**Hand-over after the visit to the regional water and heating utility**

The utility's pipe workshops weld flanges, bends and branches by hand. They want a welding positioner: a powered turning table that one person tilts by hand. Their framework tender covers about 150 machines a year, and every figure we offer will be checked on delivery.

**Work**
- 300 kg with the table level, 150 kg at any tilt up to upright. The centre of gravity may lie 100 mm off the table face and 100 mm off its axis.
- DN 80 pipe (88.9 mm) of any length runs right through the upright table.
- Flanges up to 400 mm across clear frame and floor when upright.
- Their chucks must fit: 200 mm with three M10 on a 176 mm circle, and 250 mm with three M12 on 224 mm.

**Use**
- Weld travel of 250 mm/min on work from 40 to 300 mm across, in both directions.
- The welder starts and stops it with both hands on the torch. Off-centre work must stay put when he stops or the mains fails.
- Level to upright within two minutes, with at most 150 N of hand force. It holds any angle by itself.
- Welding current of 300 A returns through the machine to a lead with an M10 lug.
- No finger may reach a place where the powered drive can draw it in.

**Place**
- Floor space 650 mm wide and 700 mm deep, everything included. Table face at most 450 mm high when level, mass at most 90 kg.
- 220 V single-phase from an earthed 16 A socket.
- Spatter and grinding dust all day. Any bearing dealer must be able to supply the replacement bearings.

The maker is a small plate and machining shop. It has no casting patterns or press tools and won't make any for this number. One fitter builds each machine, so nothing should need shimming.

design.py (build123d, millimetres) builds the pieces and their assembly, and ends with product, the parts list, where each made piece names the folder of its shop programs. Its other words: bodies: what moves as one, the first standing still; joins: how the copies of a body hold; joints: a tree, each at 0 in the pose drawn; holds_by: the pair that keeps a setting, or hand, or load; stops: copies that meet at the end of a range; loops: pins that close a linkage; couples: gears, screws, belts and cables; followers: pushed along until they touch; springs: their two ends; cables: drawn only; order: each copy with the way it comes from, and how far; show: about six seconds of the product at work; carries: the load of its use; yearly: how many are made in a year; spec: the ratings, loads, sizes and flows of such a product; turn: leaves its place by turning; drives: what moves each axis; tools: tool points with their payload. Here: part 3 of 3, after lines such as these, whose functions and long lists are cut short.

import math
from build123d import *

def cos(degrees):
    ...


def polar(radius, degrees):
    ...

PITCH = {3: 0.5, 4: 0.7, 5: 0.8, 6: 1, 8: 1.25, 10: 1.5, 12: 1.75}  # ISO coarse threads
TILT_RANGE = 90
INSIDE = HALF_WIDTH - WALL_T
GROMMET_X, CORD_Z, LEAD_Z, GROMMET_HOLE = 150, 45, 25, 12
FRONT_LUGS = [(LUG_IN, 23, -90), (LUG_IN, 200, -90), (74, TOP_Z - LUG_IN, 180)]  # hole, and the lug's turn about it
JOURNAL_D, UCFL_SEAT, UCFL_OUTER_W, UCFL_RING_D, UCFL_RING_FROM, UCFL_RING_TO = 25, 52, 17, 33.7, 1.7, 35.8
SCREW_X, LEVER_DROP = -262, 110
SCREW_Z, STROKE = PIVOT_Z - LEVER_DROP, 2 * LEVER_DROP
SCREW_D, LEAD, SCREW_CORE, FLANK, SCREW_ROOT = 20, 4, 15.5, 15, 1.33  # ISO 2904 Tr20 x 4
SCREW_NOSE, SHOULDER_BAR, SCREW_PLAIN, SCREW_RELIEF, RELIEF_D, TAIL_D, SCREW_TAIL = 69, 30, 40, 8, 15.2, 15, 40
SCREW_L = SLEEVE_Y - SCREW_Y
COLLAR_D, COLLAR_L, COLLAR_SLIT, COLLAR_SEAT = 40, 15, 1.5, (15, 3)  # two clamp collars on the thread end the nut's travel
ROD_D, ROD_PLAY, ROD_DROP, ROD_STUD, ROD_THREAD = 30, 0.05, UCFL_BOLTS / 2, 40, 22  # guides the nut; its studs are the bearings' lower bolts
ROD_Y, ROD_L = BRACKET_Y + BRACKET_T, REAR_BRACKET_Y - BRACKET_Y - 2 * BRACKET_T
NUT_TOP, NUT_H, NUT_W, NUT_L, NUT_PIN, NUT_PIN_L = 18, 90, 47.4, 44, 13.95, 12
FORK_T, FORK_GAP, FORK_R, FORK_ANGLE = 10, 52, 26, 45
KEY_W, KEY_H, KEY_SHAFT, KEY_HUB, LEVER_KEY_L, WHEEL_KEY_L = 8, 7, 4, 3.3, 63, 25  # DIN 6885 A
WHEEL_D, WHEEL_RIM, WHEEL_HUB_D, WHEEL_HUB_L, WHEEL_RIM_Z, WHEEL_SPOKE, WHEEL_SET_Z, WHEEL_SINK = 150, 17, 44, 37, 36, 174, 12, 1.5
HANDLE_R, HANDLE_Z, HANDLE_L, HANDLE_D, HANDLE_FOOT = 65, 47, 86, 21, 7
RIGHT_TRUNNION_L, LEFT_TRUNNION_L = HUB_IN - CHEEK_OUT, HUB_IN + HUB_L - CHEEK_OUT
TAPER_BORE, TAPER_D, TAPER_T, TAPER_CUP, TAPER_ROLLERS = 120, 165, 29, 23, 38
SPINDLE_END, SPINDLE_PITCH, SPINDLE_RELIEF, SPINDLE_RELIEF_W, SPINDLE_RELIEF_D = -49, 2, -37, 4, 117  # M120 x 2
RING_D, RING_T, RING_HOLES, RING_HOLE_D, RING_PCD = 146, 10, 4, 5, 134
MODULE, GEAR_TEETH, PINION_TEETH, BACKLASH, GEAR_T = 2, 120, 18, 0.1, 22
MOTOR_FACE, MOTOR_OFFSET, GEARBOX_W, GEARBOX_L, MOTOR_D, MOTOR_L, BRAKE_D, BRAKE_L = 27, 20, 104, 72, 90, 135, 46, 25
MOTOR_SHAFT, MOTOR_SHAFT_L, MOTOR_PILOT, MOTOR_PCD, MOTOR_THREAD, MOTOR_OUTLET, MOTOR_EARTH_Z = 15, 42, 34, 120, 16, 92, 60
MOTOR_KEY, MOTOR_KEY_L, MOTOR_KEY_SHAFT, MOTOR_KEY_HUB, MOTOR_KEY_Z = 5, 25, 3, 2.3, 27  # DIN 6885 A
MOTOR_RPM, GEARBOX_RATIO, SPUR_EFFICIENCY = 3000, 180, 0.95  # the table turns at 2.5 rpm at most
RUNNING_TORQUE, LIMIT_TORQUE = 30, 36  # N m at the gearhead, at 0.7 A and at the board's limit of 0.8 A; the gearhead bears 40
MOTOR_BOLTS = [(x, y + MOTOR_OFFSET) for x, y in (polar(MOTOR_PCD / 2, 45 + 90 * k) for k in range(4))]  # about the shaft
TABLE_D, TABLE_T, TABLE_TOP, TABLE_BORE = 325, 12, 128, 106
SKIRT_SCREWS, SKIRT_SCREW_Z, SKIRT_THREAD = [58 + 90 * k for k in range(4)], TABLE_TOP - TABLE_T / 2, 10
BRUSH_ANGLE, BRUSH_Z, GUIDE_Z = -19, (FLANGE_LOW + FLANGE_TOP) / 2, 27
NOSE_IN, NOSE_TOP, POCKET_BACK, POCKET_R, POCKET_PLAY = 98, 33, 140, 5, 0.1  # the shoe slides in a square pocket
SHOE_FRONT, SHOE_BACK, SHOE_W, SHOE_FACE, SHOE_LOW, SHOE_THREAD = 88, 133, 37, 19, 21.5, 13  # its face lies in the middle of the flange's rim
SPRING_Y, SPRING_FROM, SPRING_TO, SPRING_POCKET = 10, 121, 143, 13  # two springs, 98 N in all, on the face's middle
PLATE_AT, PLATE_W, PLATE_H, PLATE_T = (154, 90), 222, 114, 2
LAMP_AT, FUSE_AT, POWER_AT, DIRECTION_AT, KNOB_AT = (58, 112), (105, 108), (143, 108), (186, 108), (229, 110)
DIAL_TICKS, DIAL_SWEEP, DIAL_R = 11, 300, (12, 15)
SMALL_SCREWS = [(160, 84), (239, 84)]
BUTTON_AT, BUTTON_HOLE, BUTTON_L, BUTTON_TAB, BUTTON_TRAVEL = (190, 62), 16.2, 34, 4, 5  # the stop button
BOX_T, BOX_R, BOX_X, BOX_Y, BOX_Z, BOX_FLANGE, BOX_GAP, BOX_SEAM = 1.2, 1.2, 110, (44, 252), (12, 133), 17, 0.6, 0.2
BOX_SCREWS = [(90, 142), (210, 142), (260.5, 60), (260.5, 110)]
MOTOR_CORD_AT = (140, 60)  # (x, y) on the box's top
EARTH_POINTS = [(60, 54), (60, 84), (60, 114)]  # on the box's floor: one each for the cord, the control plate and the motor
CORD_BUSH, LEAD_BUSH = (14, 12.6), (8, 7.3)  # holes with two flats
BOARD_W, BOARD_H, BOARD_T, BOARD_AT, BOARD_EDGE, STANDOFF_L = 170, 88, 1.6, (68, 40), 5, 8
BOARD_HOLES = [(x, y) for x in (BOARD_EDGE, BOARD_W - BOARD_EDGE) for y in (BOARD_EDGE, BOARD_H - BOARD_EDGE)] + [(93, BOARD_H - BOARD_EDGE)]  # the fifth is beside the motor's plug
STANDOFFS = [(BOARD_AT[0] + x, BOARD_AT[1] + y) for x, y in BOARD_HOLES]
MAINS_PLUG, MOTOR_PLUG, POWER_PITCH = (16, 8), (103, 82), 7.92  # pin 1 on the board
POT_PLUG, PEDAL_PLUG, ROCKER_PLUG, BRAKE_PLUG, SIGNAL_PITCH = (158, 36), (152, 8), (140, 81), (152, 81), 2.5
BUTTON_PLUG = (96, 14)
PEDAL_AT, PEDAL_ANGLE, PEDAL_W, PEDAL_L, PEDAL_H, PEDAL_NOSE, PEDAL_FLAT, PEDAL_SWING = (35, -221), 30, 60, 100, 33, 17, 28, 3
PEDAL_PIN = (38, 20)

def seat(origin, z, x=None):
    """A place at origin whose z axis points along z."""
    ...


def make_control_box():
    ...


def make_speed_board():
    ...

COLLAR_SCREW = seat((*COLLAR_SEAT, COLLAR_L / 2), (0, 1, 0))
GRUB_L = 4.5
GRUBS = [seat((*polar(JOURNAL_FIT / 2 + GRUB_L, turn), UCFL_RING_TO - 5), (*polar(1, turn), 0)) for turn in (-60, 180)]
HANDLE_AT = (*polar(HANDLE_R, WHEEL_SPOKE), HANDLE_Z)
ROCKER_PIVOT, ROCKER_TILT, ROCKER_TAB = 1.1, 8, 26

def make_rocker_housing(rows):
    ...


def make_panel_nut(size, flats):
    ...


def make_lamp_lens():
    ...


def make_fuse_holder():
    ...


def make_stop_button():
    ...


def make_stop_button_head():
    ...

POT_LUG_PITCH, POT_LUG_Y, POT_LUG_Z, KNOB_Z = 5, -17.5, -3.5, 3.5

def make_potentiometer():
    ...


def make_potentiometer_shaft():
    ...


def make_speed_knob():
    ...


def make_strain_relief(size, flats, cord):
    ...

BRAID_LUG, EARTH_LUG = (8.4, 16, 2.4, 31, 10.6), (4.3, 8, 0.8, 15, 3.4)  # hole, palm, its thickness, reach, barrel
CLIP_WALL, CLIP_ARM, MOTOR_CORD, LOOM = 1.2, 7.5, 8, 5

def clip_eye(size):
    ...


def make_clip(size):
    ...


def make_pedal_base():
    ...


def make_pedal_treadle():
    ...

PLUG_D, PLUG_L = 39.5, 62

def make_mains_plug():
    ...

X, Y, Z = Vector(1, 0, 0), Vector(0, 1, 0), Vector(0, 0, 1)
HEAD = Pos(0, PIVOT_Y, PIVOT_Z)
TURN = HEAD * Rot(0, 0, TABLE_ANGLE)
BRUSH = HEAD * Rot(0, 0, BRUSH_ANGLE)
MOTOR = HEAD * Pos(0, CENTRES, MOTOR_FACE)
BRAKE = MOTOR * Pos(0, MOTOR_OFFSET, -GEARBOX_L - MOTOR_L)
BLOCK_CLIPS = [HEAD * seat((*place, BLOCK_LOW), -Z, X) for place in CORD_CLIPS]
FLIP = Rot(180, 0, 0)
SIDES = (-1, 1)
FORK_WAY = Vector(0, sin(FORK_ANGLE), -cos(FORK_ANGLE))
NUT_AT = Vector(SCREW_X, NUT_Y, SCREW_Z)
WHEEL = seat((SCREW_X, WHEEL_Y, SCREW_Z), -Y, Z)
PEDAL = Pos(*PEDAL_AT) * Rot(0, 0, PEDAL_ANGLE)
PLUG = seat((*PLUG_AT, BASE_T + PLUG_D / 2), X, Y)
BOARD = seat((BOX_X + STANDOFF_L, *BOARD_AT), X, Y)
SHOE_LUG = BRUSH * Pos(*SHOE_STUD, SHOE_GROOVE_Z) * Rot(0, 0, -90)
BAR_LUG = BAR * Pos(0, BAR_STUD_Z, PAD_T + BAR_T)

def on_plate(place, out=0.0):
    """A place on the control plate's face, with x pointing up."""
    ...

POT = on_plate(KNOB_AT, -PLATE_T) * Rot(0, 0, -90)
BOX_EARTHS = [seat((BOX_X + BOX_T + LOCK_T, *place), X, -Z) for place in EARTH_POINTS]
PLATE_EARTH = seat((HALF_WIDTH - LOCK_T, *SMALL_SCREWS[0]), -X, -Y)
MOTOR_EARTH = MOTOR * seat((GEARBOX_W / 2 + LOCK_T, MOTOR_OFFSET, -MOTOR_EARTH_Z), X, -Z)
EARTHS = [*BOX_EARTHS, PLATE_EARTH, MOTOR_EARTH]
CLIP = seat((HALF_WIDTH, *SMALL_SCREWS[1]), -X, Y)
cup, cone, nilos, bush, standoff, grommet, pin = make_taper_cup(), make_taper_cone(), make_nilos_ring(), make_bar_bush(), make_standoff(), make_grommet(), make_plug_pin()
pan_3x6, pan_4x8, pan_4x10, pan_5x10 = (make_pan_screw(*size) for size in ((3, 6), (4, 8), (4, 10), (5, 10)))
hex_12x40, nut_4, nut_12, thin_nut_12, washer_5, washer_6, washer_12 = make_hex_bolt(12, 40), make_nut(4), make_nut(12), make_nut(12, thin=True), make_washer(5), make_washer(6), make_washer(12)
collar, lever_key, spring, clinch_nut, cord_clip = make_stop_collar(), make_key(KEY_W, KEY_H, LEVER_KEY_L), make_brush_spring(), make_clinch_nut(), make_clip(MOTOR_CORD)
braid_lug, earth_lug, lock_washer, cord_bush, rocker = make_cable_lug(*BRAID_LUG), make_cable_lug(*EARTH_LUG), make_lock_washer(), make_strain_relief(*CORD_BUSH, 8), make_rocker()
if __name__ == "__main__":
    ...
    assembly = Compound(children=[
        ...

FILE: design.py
        on_plate(LAMP_AT) * make_lamp_lens(),  # Lamp lens-1
        on_plate(LAMP_AT, -PLATE_T) * FLIP * make_panel_nut(8, 10),  # Lamp nut-1
        on_plate(FUSE_AT) * make_fuse_holder(),  # Fuse holder-1
        on_plate(FUSE_AT, -PLATE_T) * FLIP * make_panel_nut(12, 15),  # Fuse holder nut-1
        on_plate(BUTTON_AT) * make_stop_button(),  # Stop button-1
        on_plate(BUTTON_AT) * make_stop_button_head(),  # Stop button head-1
        on_plate(BUTTON_AT, -PLATE_T) * FLIP * make_panel_nut(16, 20),  # Stop button nut-1
        on_plate(POWER_AT) * make_rocker_housing((0, 10)),  # Power switch-1
        on_plate(POWER_AT, ROCKER_PIVOT) * Rot(0, -ROCKER_TILT, 0) * rocker,  # Power rocker-1
        on_plate(DIRECTION_AT) * make_rocker_housing((-10, 0, 10)),  # Direction switch-1
        on_plate(DIRECTION_AT, ROCKER_PIVOT) * rocker,  # Direction rocker-1
        POT * make_potentiometer(),  # Potentiometer-1
        POT * make_potentiometer_shaft(),  # Potentiometer shaft-1
        on_plate(KNOB_AT) * make_panel_nut(7, 10),  # Potentiometer nut-1
        POT * Pos(0, 0, KNOB_Z) * make_speed_knob(),  # Speed knob-1
        *[on_plate(place) * pan_4x10 for place in SMALL_SCREWS],  # Small screw
        *[place * Pos(0, 0, z) * nut_4 for place, z in ((PLATE_EARTH, EARTH_LUG[2]), (CLIP, 2 * CLIP_WALL))],  # Small nut
        *[place * FLIP * lock_washer for place in EARTHS],  # Lock washer
        *[place * earth_lug for place in EARTHS],  # Earth lug
        *[place * Pos(0, 0, EARTH_LUG[2]) * pan_4x8 for place in (*BOX_EARTHS, MOTOR_EARTH)],  # Earth screw
        CLIP * make_clip(LOOM),  # Wire clip-1
        Location() * make_control_box(),  # Control box-1
        *[seat((INSIDE - BOX_T, *place), -X) * pan_4x8 for place in BOX_SCREWS],  # Box screw
        *[seat((BOX_X, *place), X) * standoff for place in STANDOFFS],  # Board standoff
        *[seat((BOX_X, *place), -X) * clinch_nut for place in EARTH_POINTS],  # Earth nut
        BOARD * make_speed_board(),  # Speed board-1
        *[BOARD * Pos(*place, BOARD_T) * pan_3x6 for place in BOARD_HOLES],  # Board screw
        seat((GROMMET_X, BOX_Y[0] + BOX_T, CORD_Z), Y, X) * cord_bush,  # Cord strain relief-1
        seat((*MOTOR_CORD_AT, BOX_Z[1]), Z, X) * cord_bush,  # Cord strain relief-2
        seat((GROMMET_X, BOX_Y[0] + BOX_T, LEAD_Z), Y, X) * make_strain_relief(*LEAD_BUSH, 3.8),  # Lead strain relief-1
        *[seat((GROMMET_X, 0, z), -Y) * grommet for z in (CORD_Z, LEAD_Z)],  # Grommet
        PEDAL * make_pedal_base(),  # Pedal base-1
        PEDAL * make_pedal_treadle(),  # Pedal treadle-1
        PLUG * make_mains_plug(),  # Mains plug-1
        *[PLUG * Pos(x, 0, 0) * pin for x in (-9.5, 9.5)],  # Plug pin
    ])


# The product

BLACK, GREY, ORANGE, BLUED, BRIGHT = "#26262b paint", "#74809a paint", "#ff6410 paint", "blackened steel", "bright steel"
S235, S355, DC01, C45, CRMO, LAMINATE = "mild steel S235", "structural steel S355", "steel DC01", "steel C45", "alloy steel 42CrMo4", "phenolic laminate"
MADE = {
    "Base plate": (S235, BLACK), "Left side plate": (S235, BLACK), "Right side plate": (S235, BLACK), "Front panel": (DC01, ORANGE), "Rear panel": (DC01, ORANGE),
    "Panel lug": (S235, ORANGE), "Stop pin": (C45, BLUED), "Front screw bracket": (S355, GREY), "Rear screw bracket": (S355, GREY), "Tilt screw": (C45, "bright steel"), "Tilt nut": ("phosphor bronze", "bronze"),
    "Slide block": ("cast iron", "cast iron"), "Lever hub": (S355, BLUED), "Fork plate": (S355, BLUED), "Left wing": (S355, BLACK), "Right wing": (S355, BLACK), "Cheek": (S355, BLACK),
    "Left trunnion": (CRMO, BLUED), "Right trunnion": (CRMO, BLUED), "Cradle block": (S235, BLACK), "Motor bracket": (S235, "zinc steel"), "Pinion": (C45, BLUED), "Spindle": (C45, "bright steel"),
    "Ring nut": (C45, BLUED), "Table gear": (C45, BRIGHT), "Table post": (C45, BRIGHT), "Table": (S235, BLUED), "Skirt": (DC01, GREY), "Brush holder": (LAMINATE, "#74809a plastic"),
    "Brush shoe": ("copper", "copper"), "Brush spring": ("spring steel", "spring steel"), "Return bar": ("copper", "copper"), "Bar insulator": (LAMINATE, "brown plastic"),
    "Bar bush": (LAMINATE, "brown plastic"), "Control plate": ("aluminium 5052-H32", "aluminium"), "Control box": (DC01, "zinc steel"), "Speed board": ("FR4", "green plastic"),
    "Screw sleeve": (C45, BRIGHT), "Guide rod": (C45, BRIGHT), "Screw roof": (DC01, BLACK), "Pinion hood": (S235, BLUED), "Gear cover": (DC01, BLUED),
}
STANDARD = {
    BLUED: {"Panel screw": "ISO10642 M6x16", "Stop screw": "ISO4762 M10x25", "Bearing washer": "ISO7089 M12", "Bearing screw": "ISO4762 M12x35", "Bearing lock nut": "ISO4035 M12", "Bearing bolt": "ISO4017 M12x40",
            "Bearing nut": "ISO4032 M12", "Bracket screw": "ISO4762 M8x16", "Key set screw": "ISO4026 M8x12", "Hub set screw": "ISO4026 M8x10", "Handwheel set screw": "ISO4026 M6x6",
            "Wing screw": "ISO10642 M6x16", "Wing bolt": "ISO4762 M8x20", "Ring set screw": "ISO4026 M5x10", "Gear screw": "ISO4762 M8x40", "Motor bracket screw": "ISO4762 M8x20",
            "Motor screw": "ISO4762 M8x20", "Pinion set screw": "ISO4026 M6x6", "Hood screw": "ISO4762 M6x50", "Holder washer": "ISO7089 M5", "Holder screw": "ISO4762 M5x12",
            "Bar screw": "ISO4762 M6x20", "Collar screw": "ISO4762 M5x12"},
    "ground steel": {"Wing dowel": "ISO2338 8x20", "Motor bracket dowel": "ISO2338 6x20", "Hood dowel": "ISO2338 6x16", "Pinion bearing inner ring": "BEARING 6805", "Pinion bearing outer ring": "BEARING 6805"},
    "zinc steel": {"Table screw": "ISO10642 M8x70", "Small nut": "ISO4032 M4", "Earth screw": "ISO7045 M4x8", "Earth nut": "CLINCH M4", "Box screw": "ISO7045 M4x8", "Board standoff": "STANDOFF M3x8",
                   "Board screw": "ISO7045 M3x6", "Clip screw": "ISO7045 M4x10", "Shoe screw": "ISO4762 M8x16"},
    "brass": {"Skirt screw": "ISO7045 M5x10", "Plate screw": "ISO7045 M5x10", "Small screw": "ISO7045 M4x10", "Bar washer": "ISO7089 M6", "Bar bolt": "ISO4017 M6x20", "Braid bolt": "ISO4017 M8x16", "Braid nut": "ISO4032 M8"},
}
UCFL = "UCFL205 two-bolt flange ball bearing with grub screws and grease nipple, bore 25"
TAPER = "taper roller bearing 32924, 120 x 165 x 29"
# The brake holds work that is off centre whenever pedal, rocker or mains is off: 90 N m at the gearhead, against the 22.5 that the rated load asks.
GEAR_MOTOR = "DC brake motor 180 V 200 W 3000 rpm with 104 mm parallel-shaft gearhead 180:1, 40 N m; spring-applied brake 0.5 N m, 12 V 6 W"
HANDLE = "revolving machine handle DIN 98, 21 x 86, M8"
LAMP = "panel indicator lamp 8 mm, neon, 230 V AC, red"
FUSE = "panel fuse holder M12 with slow fuse 5 x 20, 1.6 A 250 V"
BUTTON = "latching emergency stop button for a 16 mm hole, red 40 mm head on yellow, turn to release, one positive-opening contact, 2 A 24 V DC"
POWER = "mains rocker switch, red, two-pole, 16 A 250 V, snaps into 28.5 x 22"
DIRECTION = "rocker switch, on-off-on, 16 A 250 V, snaps into 28.5 x 22"
POTENTIOMETER = "rotary potentiometer 16 mm, 10k linear, splined shaft 18, M7"
FOOT_SWITCH = "foot switch, momentary, 10 A 250 V, 60 x 100"
MAINS_CORD = "moulded earthed mains plug CEE 7/7, 16 A 250 V, on a grey cord 3 x 1.5 mm2"
KEY = "parallel key DIN6885 A {} x {} x {}, steel C45"


def bought(name, material, finish, grams, *threads, **more):
    return {"bought": name, "material": material, "finish": finish, "grams": grams, **({"threads": list(threads)} if threads else {}), **more}


def thread(male, size, start, end, pitch=None):
    return {"male": male, "d": size, "pitch": pitch or PITCH[size], "from": list(start), "to": list(end)}


def copies(name, *numbers):
    """Copies by their numbers; a single number counts them."""
    return [f"{name}-{k}" for k in (range(1, numbers[0] + 1) if len(numbers) == 1 else numbers)]


def first(*names):
    return [f"{name}-1" for name in names]


def flange_unit(number):
    return [f"{name}-{number}" for name in ("Flange bearing housing", "Flange bearing outer ring", "Flange bearing inner ring", "Grease nipple")] + copies("Grub screw", 2 * number - 1, 2 * number)


def xyz(vector):
    return [round(v, 3) for v in vector]


def point(place, *local):
    return (place * Pos(*local)).position


def way(place, *local):
    return point(place, *local) - place.position


def put(what, towards=None, travel=40, **more):
    return {"put": [what] if isinstance(what, str) else what, **({} if towards is None else {"from": xyz(towards), "travel": travel}), **more}


def group(name, *steps):
    return {"group": name, "steps": list(steps)}


def cable(d, finish, body, *points, start=None, end=None, end_body=None, carried=1):
    """A cable through points; start and end are its headings there. The last so many points are carried by end_body."""
    points = [Vector(p) for p in points]
    ways = [((b - p).normalized() + (p - a).normalized()).normalized() for a, p, b in zip(points, points[1:], points[2:])]
    ways = [start or (points[1] - points[0]).normalized(), *ways, end or (points[-1] - points[-2]).normalized()]
    bodies = [body] * (len(points) - carried) + [end_body or body] * carried
    return {"d": d, "finish": finish, "through": [[b, xyz(p), xyz(w)] for b, p, w in zip(bodies, points, ways)]}


pieces = {name: {"folder": name.lower().replace(" ", "_"), "material": material, "finish": finish} for name, (material, finish) in MADE.items()}
pieces["Spindle"]["threads"] = [thread(True, TAPER_BORE, (0, 0, SPINDLE_END), (0, 0, SPINDLE_RELIEF), SPINDLE_PITCH)]
pieces["Tilt screw"]["threads"] = [thread(True, SCREW_D, (0, 0, SCREW_PLAIN + SCREW_RELIEF), (0, 0, SCREW_L), LEAD)]
pieces["Tilt nut"]["threads"] = [thread(False, SCREW_D, (0, 0, -NUT_L / 2), (0, 0, NUT_L / 2), LEAD)]
pieces["Guide rod"]["threads"] = [thread(True, 12, (0, 0, end), (0, 0, end + inward * ROD_THREAD)) for end, inward in ((-ROD_STUD, 1), (ROD_L + ROD_STUD, -1))]
pieces["Ring nut"]["threads"] = [thread(False, TAPER_BORE, (0, 0, 0), (0, 0, RING_T), SPINDLE_PITCH)]
pieces |= {name: {"bought": size, "finish": finish} for finish, parts in STANDARD.items() for name, size in parts.items()}
pieces |= {
    "Flange bearing housing": bought(UCFL, "cast iron", "#8494ad paint", 430),
    "Flange bearing outer ring": bought(UCFL, "bearing steel 100Cr6 with rubber seals", BLUED, 105),
    "Flange bearing inner ring": bought(UCFL, "bearing steel 100Cr6", "bright steel", 86, *[thread(False, 6, xyz(g.position), xyz(point(g, 0, 0, -GRUB_L)), 0.75) for g in GRUBS]),
    "Grub screw": bought(UCFL, "steel", BLUED, 0.7, thread(True, 6, (0, 0, 0), (0, 0, -GRUB_L), 0.75)),
    "Grease nipple": bought(UCFL, "brass", "brass", 3),
    "Spindle bearing cup": bought(TAPER, "bearing steel 100Cr6", "ground steel", 510),
    "Spindle bearing cone": bought(TAPER, "bearing steel 100Cr6 ring and rollers, pressed steel cage", "ground steel", 1250),
    "Nilos ring": bought("Nilos sealing ring 32924 AV", "steel", "zinc steel", 43),

    "Handwheel": bought("spoked handwheel DIN 950, 150, bore 25 with keyway", "cast iron", "chrome", 1130, thread(False, 8, HANDLE_AT, (*HANDLE_AT[:2], HANDLE_Z - 13)),
                        thread(False, 6, (WHEEL_HUB_D / 2, 0, WHEEL_SET_Z), (JOURNAL_D / 2 + KEY_HUB, 0, WHEEL_SET_Z))),
    "Handle spindle": bought(HANDLE, "steel", "chrome", 38, thread(True, 8, (0, 0, 0), (0, 0, -10))),
    "Handle": bought(HANDLE, "steel", "chrome", 102),
    "Stop collar": bought("threaded clamp collar Tr20 x 4, 40 x 15", "steel", BLUED, 100, thread(False, SCREW_D, (0, 0, 0), (0, 0, COLLAR_L), LEAD),
                          thread(False, 5, xyz(point(COLLAR_SCREW, 0, 0, -COLLAR_SEAT[1] - COLLAR_SLIT / 2)), xyz(point(COLLAR_SCREW, 0, 0, -14)))),
    "Sleeve pin": bought("slotted spring pin ISO 8752 5 x 28, heavy duty, 17.54 kN", "spring steel", BLUED, 2.6),
    "Nut nipple": bought("grease nipple M6, DIN 71412 A, straight", "zinc steel", "zinc steel", 3.1, thread(True, 6, (0, 0, 0), (0, 0, -5.5))),
    "Lever key": bought(KEY.format(KEY_W, KEY_H, LEVER_KEY_L), C45, "bright steel", 27),
    "Handwheel key": bought(KEY.format(KEY_W, KEY_H, WHEEL_KEY_L), C45, "bright steel", 10),
    "Pinion key": bought(KEY.format(MOTOR_KEY, MOTOR_KEY, MOTOR_KEY_L), C45, "bright steel", 5),
    "Gear motor": bought(GEAR_MOTOR, "steel and aluminium", "aluminium", 6200, *[thread(False, 8, (x, y, 0), (x, y, -MOTOR_THREAD)) for x, y in MOTOR_BOLTS],
                         thread(False, 4, (GEARBOX_W / 2, MOTOR_OFFSET, -MOTOR_EARTH_Z), (GEARBOX_W / 2 - 10, MOTOR_OFFSET, -MOTOR_EARTH_Z))),
    "Gear motor shaft": bought(GEAR_MOTOR, "steel", "bright steel", 100),
    "Motor brake": bought(GEAR_MOTOR, "steel and copper", BLUED, 250),
    "Brush guide screw": bought("shoulder screw 8 x 20, M6, ISO 7379, 12.9", "alloy steel 12.9", BLUED, 15, thread(True, 6, (0, 0, -2.6), (0, 0, -11))),
    "Braid lug": bought("tubular cable lug M8 for a 35 mm2 braid", "copper", "tin", 12),
    "Earth lug": bought("tinned ring terminal M4 for a 1.5 mm2 earth wire", "copper", "tin", 0.7),
    "Lock washer": bought("toothed lock washer DIN 6798 A, M4", "spring steel", "zinc steel", 0.15),
    "Lamp": bought(LAMP, "brass, nickel-plated", "nickel", 6, thread(True, 8, (0, 0, 0), (0, 0, -18), 0.75)),
    "Lamp lens": bought(LAMP, "pc", "red plastic", 0.15),
    "Lamp nut": bought(LAMP, "brass, nickel-plated", "nickel", 0.8, thread(False, 8, (0, 0, 0), (0, 0, 2.5), 0.75)),
    "Fuse holder": bought(FUSE, "bakelite", "black plastic", 8, thread(True, 12, (0, 0, 0), (0, 0, -10), 1)),
    "Fuse holder nut": bought(FUSE, "pa6", "black plastic", 0.3, thread(False, 12, (0, 0, 0), (0, 0, 2.5), 1)),
    "Stop button": bought(BUTTON, "pa66", "#f2c200 plastic", 13, thread(True, 16, (0, 0, 0), (0, 0, -10), 1)),
    "Stop button head": bought(BUTTON, "pa66", "red plastic", 14),
    "Stop button nut": bought(BUTTON, "pa66", "black plastic", 0.4, thread(False, 16, (0, 0, 0), (0, 0, 2.5), 1)),
    "Power switch": bought(POWER, "pa66", "black plastic", 11.2),
    "Power rocker": bought(POWER, "pc", "red plastic", 3.8),
    "Direction switch": bought(DIRECTION, "pa66", "black plastic", 12),
    "Direction rocker": bought(DIRECTION, "pa66", "black plastic", 3.5),
    "Potentiometer": bought(POTENTIOMETER, "zinc steel", "zinc steel", 6.5, thread(True, 7, (0, 0, 1), (0, 0, 7), 0.75)),
    "Potentiometer shaft": bought(POTENTIOMETER, "aluminium", "aluminium", 1.5),
    "Potentiometer nut": bought(POTENTIOMETER, "nickel brass", "nickel", 0.8, thread(False, 7, (0, 0, 0), (0, 0, 2.5), 0.75)),
    "Speed knob": bought("push-on control knob, 17 x 18, splined 6 mm shaft, aluminium", "aluminium", "chrome", 8),
    "Wire clip": bought("nylon P-clip for a 5 mm loom, M4", "pa6", "black plastic", 0.6, flexible=True),
    "Cord clip": bought("nylon P-clip for an 8 mm cord, M4", "pa6", "black plastic", 0.8, flexible=True),
    "Cord strain relief": bought("snap-in cord strain relief for an 8 mm cord, hole 14 x 12.6", "pa6", "black plastic", 2.1),
    "Lead strain relief": bought("snap-in cord strain relief for a 3.8 mm lead, hole 8 x 7.3", "pa6", "black plastic", 0.5),
    "Grommet": bought("rubber grommet for a 12 mm hole, 12 x 8, 2 mm panel", "rubber", "black rubber", 0.9),
    "Pedal base": bought(FOOT_SWITCH, "abs", "black plastic", 76),
    "Pedal treadle": bought(FOOT_SWITCH, "abs", "black plastic", 28),
    "Mains plug": bought(MAINS_CORD, "pvc", "#b4b8bc plastic", 257),
    "Plug pin": bought(MAINS_CORD, "brass, nickel plated", "nickel", 3.5),
}

PIVOT, TURN_RATIO, CRANK_RANGE = HEAD.position, GEAR_TEETH / PINION_TEETH, 360 * STROKE / LEAD
RADIAL, BLOCK_TRAVEL = way(BRUSH, 1, 0, 0), LEVER_DROP / cos(FORK_ANGLE) - LEVER_DROP
TABLE_TORQUE, TABLE_PEAK = (torque * TURN_RATIO * SPUR_EFFICIENCY for torque in (RUNNING_TORQUE, LIMIT_TORQUE))
TILT_TORQUE = 400
TABLE_SPEED = 6 * MOTOR_RPM / GEARBOX_RATIO / TURN_RATIO

CORE, SIGNAL = 2.2, 1.2
BRAID = 4
BROWN, BLUE, EARTH, RED, DARK, WHITE = "brown plastic", "blue plastic", "green plastic", "red plastic", "black plastic", "white plastic"
CORD_END, LEAD_END, MOTOR_CORD_END = Vector(GROMMET_X, BOX_Y[0] + 13, CORD_Z), Vector(GROMMET_X, BOX_Y[0] + 10, LEAD_Z), Vector(*MOTOR_CORD_AT, BOX_Z[1] - 13)
CORD_WAY = [(143, -27, 48), (121, -35, 53), (90, -35, 55), (53, -33, 60), (25, -28, 74), (17, -25, 98), (17, -23, 120), (9, -22, 135), (-5, -21, 134), (-21, -19, 119), (-37, -10, 98),
            (-47, 3, 94), (-58, 16, 78), (-78, 34, 48),
            (-112, 84, 16), (-130, 124, 16), (-126, 150, 44), (-112, 157, 76), (-104, 168, 104), (-94, 190, 114), (-80, 215, 98), (-68, 240, 56), (-64, 280, 24), (-52, 332, 12), (0, 352, 10),
            (58, 334, 10), (86, 284, 10), (90, 200, 10), (92, 135, 40), (88, 96, 104), (76, 70, 130), (63, 50, 122), (60, 42, 98), (66, 34, 64), (62, 30, 36)]
LEAD_WAY = [(149, -10, 24), (138, -27, 18), (126, -49, 9), (121, -75, 3), (110, -97, 2), (86, -99, 2), (60, -96, 2), (32, -110, 6), (20, -132, 3), (32, -152, 2), (46, -140, 6), (34, -124, 20), (10, -112, 30),
            (8, -88, 30), (27, -74, 20), (50, -65, 14), (70, -42, 12), (90, -28, 14), (110, -50, 14), (137, -92, 7), (148, -112, 2), (132, -120, 2), (106, -132, 2), (91, -166, 2), (64, -174, 2), (36, -160, 7),
            (16, -140, 12), (0, -116, 18), (-18, -120, 15), (-12, -146, 10)]
# The motor's cord rises to the tilt axis in a free loop, and is clipped under the block, away from the skirt.
MOTOR_CORD_LOOP = [(*MOTOR_CORD_AT, BOX_Z[1] + 14), (128, 72, 200)]
CLIPPED = [point(clip, clip_eye(MOTOR_CORD)[0], along, clip_eye(MOTOR_CORD)[1]) for clip in BLOCK_CLIPS for along in (5, -5)]
MOTOR_CORD_WAY = [point(HEAD, 100, 12, -35), *CLIPPED, point(HEAD, 100, 105, -40), point(HEAD, 88, 146, -58)]


def tab(place, up=0.0, back=0.0, depth=ROCKER_TAB):
    """The tip of a terminal behind the control plate."""
    return point(on_plate(place), up, -back, -depth)


def pad(plug, pin, pitch=POWER_PITCH):
    return point(BOARD, plug[0] + pin * pitch, plug[1], BOARD_T)


def jumper(finish, a, b, reach):
    """A wire between two terminals behind the control plate."""
    middle = (a + b) / 2
    return cable(CORE, finish, "frame", a, (min(a.X, b.X) - reach, middle.Y, middle.Z), b, start=-X, end=X)


def to_board(d, finish, a, b, start, *between):
    """A wire that ends in one of the board's keyed plugs."""
    return cable(d, finish, "frame", a, *between, b + X * 12, b, start=start, end=-X)


fuse_in, fuse_out = (tab(FUSE_AT, up, depth=32) for up in (-3, 3))
earth_cord, earth_for_plate, earth_for_motor, earth_plate, earth_motor = (point(lug, EARTH_LUG[3], 0, EARTH_LUG[4] / 2) for lug in EARTHS)
motor_outlet = point(MOTOR, MOTOR_D / 2 + 6, MOTOR_OFFSET, -MOTOR_OUTLET)
braid_ends = [point(lug, BRAID_LUG[3], 0, BRAID_LUG[4] / 2) for lug in (SHOE_LUG, BAR_LUG)]
cables = [
    cable(8, "#c4c8cc rubber", "frame", CORD_END, (GROMMET_X, 20, CORD_Z), (GROMMET_X, -3, CORD_Z), *CORD_WAY, point(PLUG, 0, 0, PLUG_L), end=-X),
    cable(3.8, "black rubber", "frame", LEAD_END, (GROMMET_X, 20, LEAD_Z), (GROMMET_X, 0, LEAD_Z), *LEAD_WAY, point(PEDAL, 0, 56, 9), end=way(PEDAL, 0, -1, 0)),
    cable(MOTOR_CORD, "black rubber", "frame", MOTOR_CORD_END, *MOTOR_CORD_LOOP, *MOTOR_CORD_WAY, motor_outlet, end=-X, end_body="cradle", carried=len(MOTOR_CORD_WAY) + 1),
    cable(BRAID, "copper", "brush", braid_ends[0], point(HEAD, 91, -77, 41), point(HEAD, 105, -94, 37), braid_ends[1], start=way(SHOE_LUG, 1, 0, 0), end=-X, end_body="cradle"),
    cable(CORE, BROWN, "frame", CORD_END, (152, 74, 58), (146, 96, 92), fuse_in, start=Y, end=X),
    cable(CORE, BLUE, "frame", CORD_END, (158, 84, 54), (149, 132, 92), tab(POWER_AT, 0, 5.5), start=Y, end=X),
    cable(CORE, EARTH, "frame", CORD_END, (142, 66, 38), (122, 62, 29), earth_cord, start=Y, end=Z),
    cable(CORE, EARTH, "frame", earth_for_plate, (121, 60, 62), (150, 62, 66), (168, 90, 58), (176, 118, 76), earth_plate, start=-Z, end=Y),
    cable(CORE, EARTH, "frame", MOTOR_CORD_END, (136, 58, 102), (122, 60, 92), earth_for_motor, start=-Z, end=Z),
    cable(CORE, EARTH, "cradle", motor_outlet, motor_outlet + Vector(7, 0, 6), earth_motor, start=X, end=Z),
    *[cable(SIGNAL, WHITE, "cradle", motor_outlet, *(point(BRAKE, *p) for p in ((MOTOR_D / 2 + 8, 14 * side, 90), (MOTOR_D / 2 + 2, 14 * side, 10), (MOTOR_D / 2 - 8, 8 * side, -10))),
            point(BRAKE, *polar(BRAKE_D / 2, 8 * side), -BRAKE_L / 2), start=X, end=-X) for side in SIDES],
    jumper(BROWN, fuse_out, tab(POWER_AT, 0, -5.5), 11),
    *[jumper(finish, tab(POWER_AT, 10, back), tab(LAMP_AT, up, depth=24), reach) for finish, back, up, reach in ((BROWN, -5.5, -2, 22), (BLUE, 5.5, 2, 28))],
    *[to_board(CORE, finish, tab(POWER_AT, 10, back), pad(MAINS_PLUG, pin), -X, (152, 128 + 8 * pin, 100), (148, 94 + 8 * pin, 62)) for finish, back, pin in ((BROWN, -5.5, 0), (BLUE, 5.5, 1))],
    *[to_board(CORE, finish, MOTOR_CORD_END, pad(MOTOR_PLUG, pin), -Z, (143, 74, 112 - 3 * pin), (142, 110, 121 + 3 * pin), (142, 156, 121 + 3 * pin)) for pin, finish in enumerate((RED, DARK))],
    *[to_board(SIGNAL, WHITE, MOTOR_CORD_END, pad(BRAKE_PLUG, pin, SIGNAL_PITCH), -Z, (149, 70, 112 + 2 * pin), (150 + 2 * pin, 100, 126), (150 + 2 * pin, 130, 127), (146 + 2 * pin, 200, 127)) for pin in range(2)],
    *[to_board(SIGNAL, finish, tab(DIRECTION_AT, 10 * (pin - 1), -5.5), pad(ROCKER_PLUG, pin, SIGNAL_PITCH), -X, (148, 202, 102 + 7 * pin)) for pin, finish in enumerate((RED, WHITE, DARK))],
    *[cable(SIGNAL, finish, "frame", point(POT, (pin - 1) * POT_LUG_PITCH, POT_LUG_Y, POT_LUG_Z), point(CLIP, -10 - (pin - 1) * 1.3, 3, 3.7), (175, KNOB_AT[0] + (pin - 1) * 1.5, 74),
            (150, 224 + 2 * pin, 66), pad(POT_PLUG, pin, SIGNAL_PITCH) + X * 10, pad(POT_PLUG, pin, SIGNAL_PITCH), end=-X) for pin, finish in enumerate((RED, WHITE, DARK))],
    *[to_board(SIGNAL, finish, LEAD_END, pad(PEDAL_PLUG, pin, SIGNAL_PITCH), Y, (GROMMET_X, 90, 21 + 2 * pin), (146, 195, 26 + 2 * pin)) for pin, finish in enumerate((WHITE, DARK))],
    *[to_board(SIGNAL, finish, tab(BUTTON_AT, side * BUTTON_TAB, depth=BUTTON_L), pad(BUTTON_PLUG, pin, SIGNAL_PITCH), -X, (144, 179, 59 + 3 * side)) for pin, (finish, side) in enumerate(zip((RED, WHITE), SIDES))],
]

product = {
    "name": "Through-hole welding positioner, 300 kg level, 150 kg tilted",
    "yearly": 150,
    "pieces": pieces,
    "bodies": {
        "frame": first("Base plate"),
        "cradle": [*first("Left wing", "Right wing", "Left trunnion", "Right trunnion", "Cradle block", "Lever hub", "Key set screw", "Hub set screw", "Motor bracket", "Gear motor", "Motor brake",
                          "Pinion hood", "Pinion bearing outer ring", "Brush holder", "Bar insulator", "Return bar", "Bar screw", "Bar bolt", "Braid bolt", "Braid nut"),
                   *(copy for name in ("Cheek", "Fork plate", "Lever key", "Flange bearing inner ring", "Wing dowel", "Spindle bearing cup", "Motor bracket dowel", "Hood dowel", "Hood screw", "Cord clip",
                                       "Clip screw", "Brush spring", "Holder washer", "Holder screw", "Bar bush", "Bar washer") for copy in copies(name, 2)),
                   *(copy for name in ("Grub screw", "Wing bolt", "Motor bracket screw", "Motor screw") for copy in copies(name, 4)),
                   *copies("Wing screw", 8), "Braid lug-2", "Earth lug-5", "Lock washer-5", "Earth screw-4"],
        "table": [*first("Spindle", "Ring nut", "Ring set screw", "Table gear", "Gear cover", "Table", "Skirt"), *copies("Spindle bearing cone", 2), *copies("Nilos ring", 2), *copies("Gear screw", 6),
                  *copies("Table post", 6), *copies("Table screw", 6), *copies("Skirt screw", 4)],
        "pinion": first("Gear motor shaft", "Pinion key", "Pinion", "Pinion set screw", "Pinion bearing inner ring"),
        "crank": [*first("Tilt screw", "Screw sleeve", "Sleeve pin", "Handwheel key", "Handwheel", "Handle spindle", "Handwheel set screw"), *copies("Stop collar", 2), *copies("Collar screw", 2),
                  *copies("Flange bearing inner ring", 3, 4), *copies("Grub screw", 5, 6, 7, 8)],
        "grip": first("Handle"),
        "nut": first("Tilt nut", "Nut nipple"),
        "outer block": ["Slide block-1"],
        "inner block": ["Slide block-2"],
        "brush": first("Brush shoe", "Brush guide screw", "Braid lug", "Shoe screw"),
        "power rocker": first("Power rocker"),
        "direction rocker": first("Direction rocker"),
        "knob": first("Potentiometer shaft", "Speed knob"),
        "stop button": first("Stop button head"),
        "treadle": first("Pedal treadle"),
    },
    "joins": [
        *[[plate, "Base plate-1", "weld"] for plate in first("Left side plate", "Right side plate")],
        *[[lug, "Front panel-1" if k < 2 * len(FRONT_LUGS) else "Rear panel-1", "weld"] for k, lug in enumerate(copies("Panel lug", 12))],
        *[[f"Cheek-{k}", f"{side} {name}-1", "weld"] for k, side in ((1, "Left"), (2, "Right")) for name in ("wing", "trunnion")],
        *[[fork, "Lever hub-1", "weld"] for fork in copies("Fork plate", 2)],
        *[[cup, "Cradle block-1", "press"] for cup in copies("Spindle bearing cup", 2)],
        *[[cone, "Spindle-1", "press"] for cone in copies("Spindle bearing cone", 2)],
        *[[dowel, "Cradle block-1", "press"] for dowel in copies("Wing dowel", 2) + copies("Motor bracket dowel", 2)],
        *[[dowel, "Motor bracket-1", "press"] for dowel in copies("Hood dowel", 2)],
        ["Pinion bearing outer ring-1", "Pinion hood-1", "press"],
        *[["Sleeve pin-1", piece, "press"] for piece in first("Screw sleeve", "Tilt screw")],
        *[[collar, "Tilt screw-1", "clamp"] for collar in copies("Stop collar", 2)],
        *[[insert, "Control box-1", "press"] for insert in copies("Board standoff", 5) + copies("Earth nut", 3)],
        *[[bush, "Control box-1", "snap"] for bush in (*copies("Cord strain relief", 2), "Lead strain relief-1")],
        *[[switch, "Control plate-1", "snap"] for switch in first("Power switch", "Direction switch")],
        *[[grommet, "Front panel-1", "snap"] for grommet in copies("Grommet", 2)],
        ["Speed knob-1", "Potentiometer shaft-1", "press"],
        ["Lamp lens-1", "Lamp-1", "press"],
        ["Mains plug-1", "Base plate-1", "rests"],
    ],
    "joints": [
        {"name": "tilt", "type": "hinge", "on": "frame", "moves": "cradle", "at": xyz(PIVOT), "axis": xyz(-X), "range": [0, TILT_RANGE]},
        {"name": "turn", "type": "hinge", "on": "cradle", "moves": "table", "at": xyz(PIVOT), "axis": xyz(Z)},
        {"name": "pinion", "type": "hinge", "on": "cradle", "moves": "pinion", "at": xyz(MOTOR.position), "axis": xyz(Z)},
        {"name": "crank", "type": "hinge", "on": "frame", "moves": "crank", "at": xyz(WHEEL.position), "axis": xyz(Y), "range": [0, CRANK_RANGE], "holds_by": first("Tilt screw", "Tilt nut")},
        {"name": "grip", "type": "hinge", "on": "crank", "moves": "grip", "at": xyz(point(WHEEL, *HANDLE_AT)), "axis": xyz(Y)},
        {"name": "nut", "type": "slide", "on": "frame", "moves": "nut", "at": xyz(NUT_AT), "axis": xyz(-Y), "range": [0, STROKE]},
        *[{"name": name, "type": "slide", "on": "cradle", "moves": name, "at": xyz(NUT_AT), "axis": xyz(-FORK_WAY), "range": [0, BLOCK_TRAVEL]} for name in ("outer block", "inner block")],
        {"name": "brush", "type": "slide", "on": "cradle", "moves": "brush", "at": xyz(point(BRUSH, SHOE_BACK, 0, BRUSH_Z)), "axis": xyz(RADIAL), "range": [0, POCKET_BACK - POCKET_R - SHOE_BACK]},
        {"name": "power", "type": "hinge", "on": "frame", "moves": "power rocker", "at": xyz(on_plate(POWER_AT, ROCKER_PIVOT).position), "axis": xyz(-Y), "range": [0, 2 * ROCKER_TILT]},
        {"name": "direction", "type": "hinge", "on": "frame", "moves": "direction rocker", "at": xyz(on_plate(DIRECTION_AT, ROCKER_PIVOT).position), "axis": xyz(-Y), "range": [-ROCKER_TILT, ROCKER_TILT]},
        {"name": "speed", "type": "hinge", "on": "frame", "moves": "knob", "at": xyz(POT.position), "axis": xyz(-X), "range": [-DIAL_SWEEP / 2, DIAL_SWEEP / 2]},
        {"name": "stop button", "type": "slide", "on": "frame", "moves": "stop button", "at": xyz(on_plate(BUTTON_AT).position), "axis": xyz(-X), "range": [0, BUTTON_TRAVEL]},
        {"name": "pedal", "type": "hinge", "on": "frame", "moves": "treadle", "at": xyz(point(PEDAL, 0, *PEDAL_PIN)), "axis": xyz(way(PEDAL, 1, 0, 0)), "range": [0, PEDAL_SWING]},
    ],
    # The trunnions' bearings are tightened with the cheeks on the pins, level and upright. The collars are then screwed up to the nut and clamped, so that they take the hand's force.
    "stops": [*[{"joint": "tilt", "at": angle, "between": ["Cheek-2", "Stop pin-2"]} for angle in (0, TILT_RANGE)],
              *[{"joint": "nut", "at": travel, "between": ["Tilt nut-1", collar]} for travel, collar in zip((STROKE, 0), copies("Stop collar", 2))]],
    "loops": [{"between": [name, "nut"], "at": xyz(NUT_AT + X * side * FORK_GAP / 2), "axis": xyz(X)} for name, side in (("outer block", -1), ("inner block", 1))],
    "couples": [
        {"follows": "nut", "drive": "crank", "ratio": LEAD / 360, "between": first("Tilt nut", "Tilt screw")},
        {"follows": "pinion", "drive": "turn", "ratio": -TURN_RATIO, "between": first("Pinion", "Table gear")},
    ],
    "followers": [{"joint": "brush", "between": first("Brush shoe", "Spindle"), "toward": -1}],
    "springs": [{"copy": copy, "from": ["brush", xyz(point(BRUSH, SPRING_FROM, side * SPRING_Y, BRUSH_Z))], "to": ["cradle", xyz(point(BRUSH, SPRING_TO, side * SPRING_Y, BRUSH_Z))]}
                for copy, side in zip(copies("Brush spring", 2), SIDES)],
    "drives": [{"joint": "turn", "by": first("Gear motor", "Gear motor shaft"), "rated": round(TABLE_TORQUE), "peak": round(TABLE_PEAK), "speed": round(TABLE_SPEED), "brake": True}],
    "tools": [{"on": "Table-1", "at": xyz(point(HEAD, 0, 0, TABLE_TOP)), "payload_kg": 300}],
    "carries": [{"on": ["Table-1"], "newtons": 2950}],
    # Rails: 220 V AC, 1.6 A, from the cord through fuse and power switch to the lamp and the board's J1.
    # Armature, 13 to 180 V DC, limited to 0.8 A: from the board's half bridge through one of its two relays, J2 and the five-core motor cord.
    # Link, 310 V DC, rectified on the board: what the motor feeds back goes into a brake resistor, 39 W at most, which a chopper switches in at 360 V.
    # 12 V DC, 0.8 A, isolated, made on the board: through a converter to the regulator; J3 to the potentiometer; J7 to the stop button, and from there through J4 to the pedal and on through J5 to the direction rocker, which feed the relays' coils
    # and, through J6 and the motor cord, the brake (0.5 A). Letting go of the pedal opens the armature's circuit and shuts the brake; each start waits 0.4 s.
    # The stop button does the same whatever the pedal does; once it is turned back, the board waits until the pedal has been let go.
    # Welding return, 300 A, through bare clamped faces: table, posts, gear, spindle, shoe, braid, return bar.
    "cables": cables,
    # Set screws and the screws of gear, table, wings and motor go in with thread locker.
    # The panels' lugs are tacked in the frame, which sets their width, and the weldments are coated before they are built up
    "order": [
        put("Base plate-1"),
        put(first("Left side plate", "Right side plate"), Z),
        *[group(f"{side} wing", put(f"{side} wing-1"), put(f"Cheek-{k}", out), put(f"{side} trunnion-1", out)) for k, side, out in ((1, "Left", -X), (2, "Right", X))],
        put("@Left wing", path=[xyz(X * LEFT_TRUNNION_L), xyz(Z * 100)]),
        put("@Right wing", path=[xyz(-X * RIGHT_TRUNNION_L), xyz(Z * 100)]),
        *[step for k, out in ((1, -X), (2, X)) for step in (put(flange_unit(k), out, 130), put(copies("Bearing washer", 2 * k - 1, 2 * k), out), put(copies("Bearing screw", 2 * k - 1, 2 * k), out),
                                                            put(copies("Bearing lock nut", 2 * k - 1, 2 * k), path=[xyz(-out * 12), xyz(Z * 80)]))],
        group("spindle", put("Spindle-1"), put("Nilos ring-1", -Z, 90), put("Spindle bearing cone-1", -Z, 90)),
        group("head", put("Cradle block-1"), put("Spindle bearing cup-1", Z), put("Spindle bearing cup-2", -Z), put("@spindle", Z, 80), put("Spindle bearing cone-2", -Z, 50),
              put("Nilos ring-2", -Z), put("Ring nut-1", -Z), put("Ring set screw-1", way(TURN, 1, 0, 0), 20), put(copies("Wing dowel", 2), Z), put(copies("Motor bracket dowel", 2), Y),
              put(copies("Cord clip", 2), -Z), put(copies("Clip screw", 2), -Z)),
        put("@head", path=[xyz(-Z * 100), xyz(-Y * 320)]),  # the wings are swung over for this, so that the head rests in them, on its dowels
        put(copies("Wing screw", 4), -Y), put(copies("Wing screw", 5, 6, 7, 8), Y), put(copies("Wing bolt", 4), Z),
        put(copies("Stop pin", 2), -Z), put("Stop screw-1", -X), put("Stop screw-2", X),
        group("control box", put("Control box-1"), put(copies("Board standoff", 5), -X, 20), put(copies("Earth nut", 3), -X, 20), put("Cord strain relief-2", Z, 20)),
        put("@control box", path=[xyz(-X * 30), xyz(-Y * 300)]), put(copies("Box screw", 4), -X),
        group("front panel", put("Front panel-1"), put(copies("Panel lug", 1, 2, 3, 4), Y), put(copies("Panel lug", 5, 6), -Z), put(copies("Grommet", 2), -Y, 10)),
        group("rear panel", put("Rear panel-1"), put(copies("Panel lug", 7, 8, 9, 10), -Y), put(copies("Panel lug", 11, 12), -Z)),
        put("@front panel", -Y, 130), put("@rear panel", Y, 150),
        put(copies("Panel screw", *range(1, 13, 2)), -X), put(copies("Panel screw", *range(2, 13, 2)), X),
        group("motor", put(first("Gear motor", "Gear motor shaft", "Motor brake")), put("Pinion key-1", X, 10), put("Lock washer-5", X), put("Earth lug-5", X), put("Earth screw-4", X)),
        group("drive", put("Motor bracket-1"), put(copies("Hood dowel", 2), Z), put("@motor", -Z, 60), put(copies("Motor screw", 4), Z), put("Pinion-1", Z), put("Pinion set screw-1", Y)),
        put("@drive", Y, 150), put(copies("Motor bracket screw", 4), Y, 120),
        group("shoe", put("Brush shoe-1"), put("Braid lug-1", Z), put("Shoe screw-1", Z)),
        group("brush", put("Brush holder-1"), put(copies("Brush spring", 2), -RADIAL, 50), put("@shoe", -RADIAL), put("Brush guide screw-1", RADIAL)),
        put("@brush", Z), put(copies("Holder washer", 2), Z), put(copies("Holder screw", 2), Z),
        group("return bar", put("Return bar-1"), put("Braid lug-2", -Y), put("Braid bolt-1", -Y), put("Braid nut-1", Y)),
        put("Bar insulator-1", -Y, 20), put("@return bar", -Y, 20), put(copies("Bar bush", 2), -Y, 20), put(copies("Bar washer", 2), -Y, 20),
        put(first("Bar screw", "Bar bolt"), -Y, 25),
        put("Table gear-1", Z), put("Gear cover-1", Z), put(copies("Gear screw", 6), Z, 50),
        group("hood", put("Pinion hood-1"), put(first("Pinion bearing outer ring", "Pinion bearing inner ring"), -Z, 50)),
        put("@hood", Z, 60), put(copies("Hood screw", 2), Z, 60),
        put(copies("Table post", 6), Z), put("Table-1", Z), put(copies("Table screw", 6), Z, 80),
        put("Skirt-1", Z, 100), *[put(screw, way(TURN, *polar(1, angle), 0), 20) for screw, angle in zip(copies("Skirt screw", 4), SKIRT_SCREWS)],
        # The cords are led in through the grommets; all wiring is then done through the window.
        *[put(bush, path=[xyz(Y * 30), xyz(Z * 30), xyz(X * 60)]) for bush in first("Lead strain relief", "Cord strain relief")],
        put(copies("Lock washer", 3), X, 90), put(copies("Earth lug", 3), path=[xyz(X * 20), xyz(Y * 30), xyz(Z * 8), xyz(X * 70)]), put(copies("Earth screw", 3), X, 90),
        put("Speed board-1", X, 90), put(copies("Board screw", 5), X, 90),
        group("control plate", put("Control plate-1"), put(first("Lamp", "Lamp lens"), X), put("Lamp nut-1", -X), put("Fuse holder-1", X), put("Fuse holder nut-1", -X),
              put(first("Stop button", "Stop button head"), X), put("Stop button nut-1", -X),
              put(first("Power switch", "Power rocker"), X), put(first("Direction switch", "Direction rocker"), X), put(first("Potentiometer", "Potentiometer shaft"), -X),
              put("Potentiometer nut-1", X), put("Speed knob-1", X), put(copies("Small screw", 2), X), put("Lock washer-4", -X), put(["Earth lug-4", "Wire clip-1"], -X),
              put(copies("Small nut", 2), -X)),
        put("@control plate", X), put(copies("Plate screw", 4), X),
        group("nut", put("Tilt nut-1"), put("Nut nipple-1", -Y), put("Slide block-1", -X), put("Slide block-2", X)),
        group("lever", put("Lever hub-1"), put("Fork plate-1", -X), put("Fork plate-2", X), put("@nut", FORK_WAY, 60)),
        put("Lever key-1", -Z, 20), put("Lever key-2", Z, 20), put("@lever", -X, 90), put("Key set screw-1", Z), put("Hub set screw-1", -Y),
        group("screw", put("Tilt screw-1"), put("Stop collar-1", Y, 350), put("Collar screw-1", X)),
        group("rear collar", put("Stop collar-2"), put("Collar screw-2", X)),
        put("@screw", -Y, 120, lead=LEAD, at=xyz(NUT_AT)), put("@rear collar", Y, 70), put("Screw sleeve-1", Y, 50), put("Sleeve pin-1", Z),
        put("Guide rod-1", -Y, 130), put("Screw roof-1", -Y, 380),
        put("Front screw bracket-1", -Y, 130), put(copies("Bracket screw", 4), path=[xyz(-X * 20), xyz(Z * 150)]),
        put("Rear screw bracket-1", Y, 130), *[put(copies("Bracket screw", k, k + 2), path=[xyz(-X * 20), xyz(-Z * drop), xyz(-X * 150)]) for k, drop in ((6, 150), (5, 60))],
        # The screw's bearings are tightened with the nut run up to them, which sets the screw in line with the rod. Their grub screws follow, with the front shoulder on its ring.
        *[step for k, out in ((3, -Y), (4, Y)) for step in (put(flange_unit(k), out, 90), put(f"Bearing bolt-{k - 2}", path=[xyz(-out * 45), xyz(Z * 120)]),
                                                            put(copies("Bearing washer", 2 * k - 1, 2 * k), out), put(copies("Bearing nut", 2 * k - 5, 2 * k - 4), out))],
        put("Handwheel key-1", Z, 20), put("Handwheel-1", -Y), put("Handwheel set screw-1", Z, 20), put(first("Handle spindle", "Handle"), -Y),
        put(first("Pedal base", "Pedal treadle"), Z),
        put(["Mains plug-1", *copies("Plug pin", 2)], path=[xyz(Z * 110), xyz(-Y * 80)]),
    ],
    "show": [
        {"move": {"power": 2 * ROCKER_TILT, "direction": ROCKER_TILT, "speed": 90}, "seconds": 0.5},
        {"move": {"pedal": PEDAL_SWING}, "seconds": 0.2},
        {"move": {"turn": 120}, "seconds": 1.3, "steady": True},
        {"move": {"crank": CRANK_RANGE}, "seconds": 2.5},
        {"move": {"turn": 360}, "seconds": 2, "steady": True},
    ],
    "spec": {
        "grams": 81000,
        "volts": 220,
        "watts": 260,
        "work": [{"drive": "crank", "by": "arm", "out": "tilt", "travel": TILT_RANGE, "newtons": 1000 * TILT_TORQUE}],  # N mm on the tilt axis
        "loads": [{"joint": "tilt", "newton_metres": TILT_TORQUE}, {"joint": "turn", "newton_metres": 150}],  # 150 kg upright, 100 off the axis
    },
}
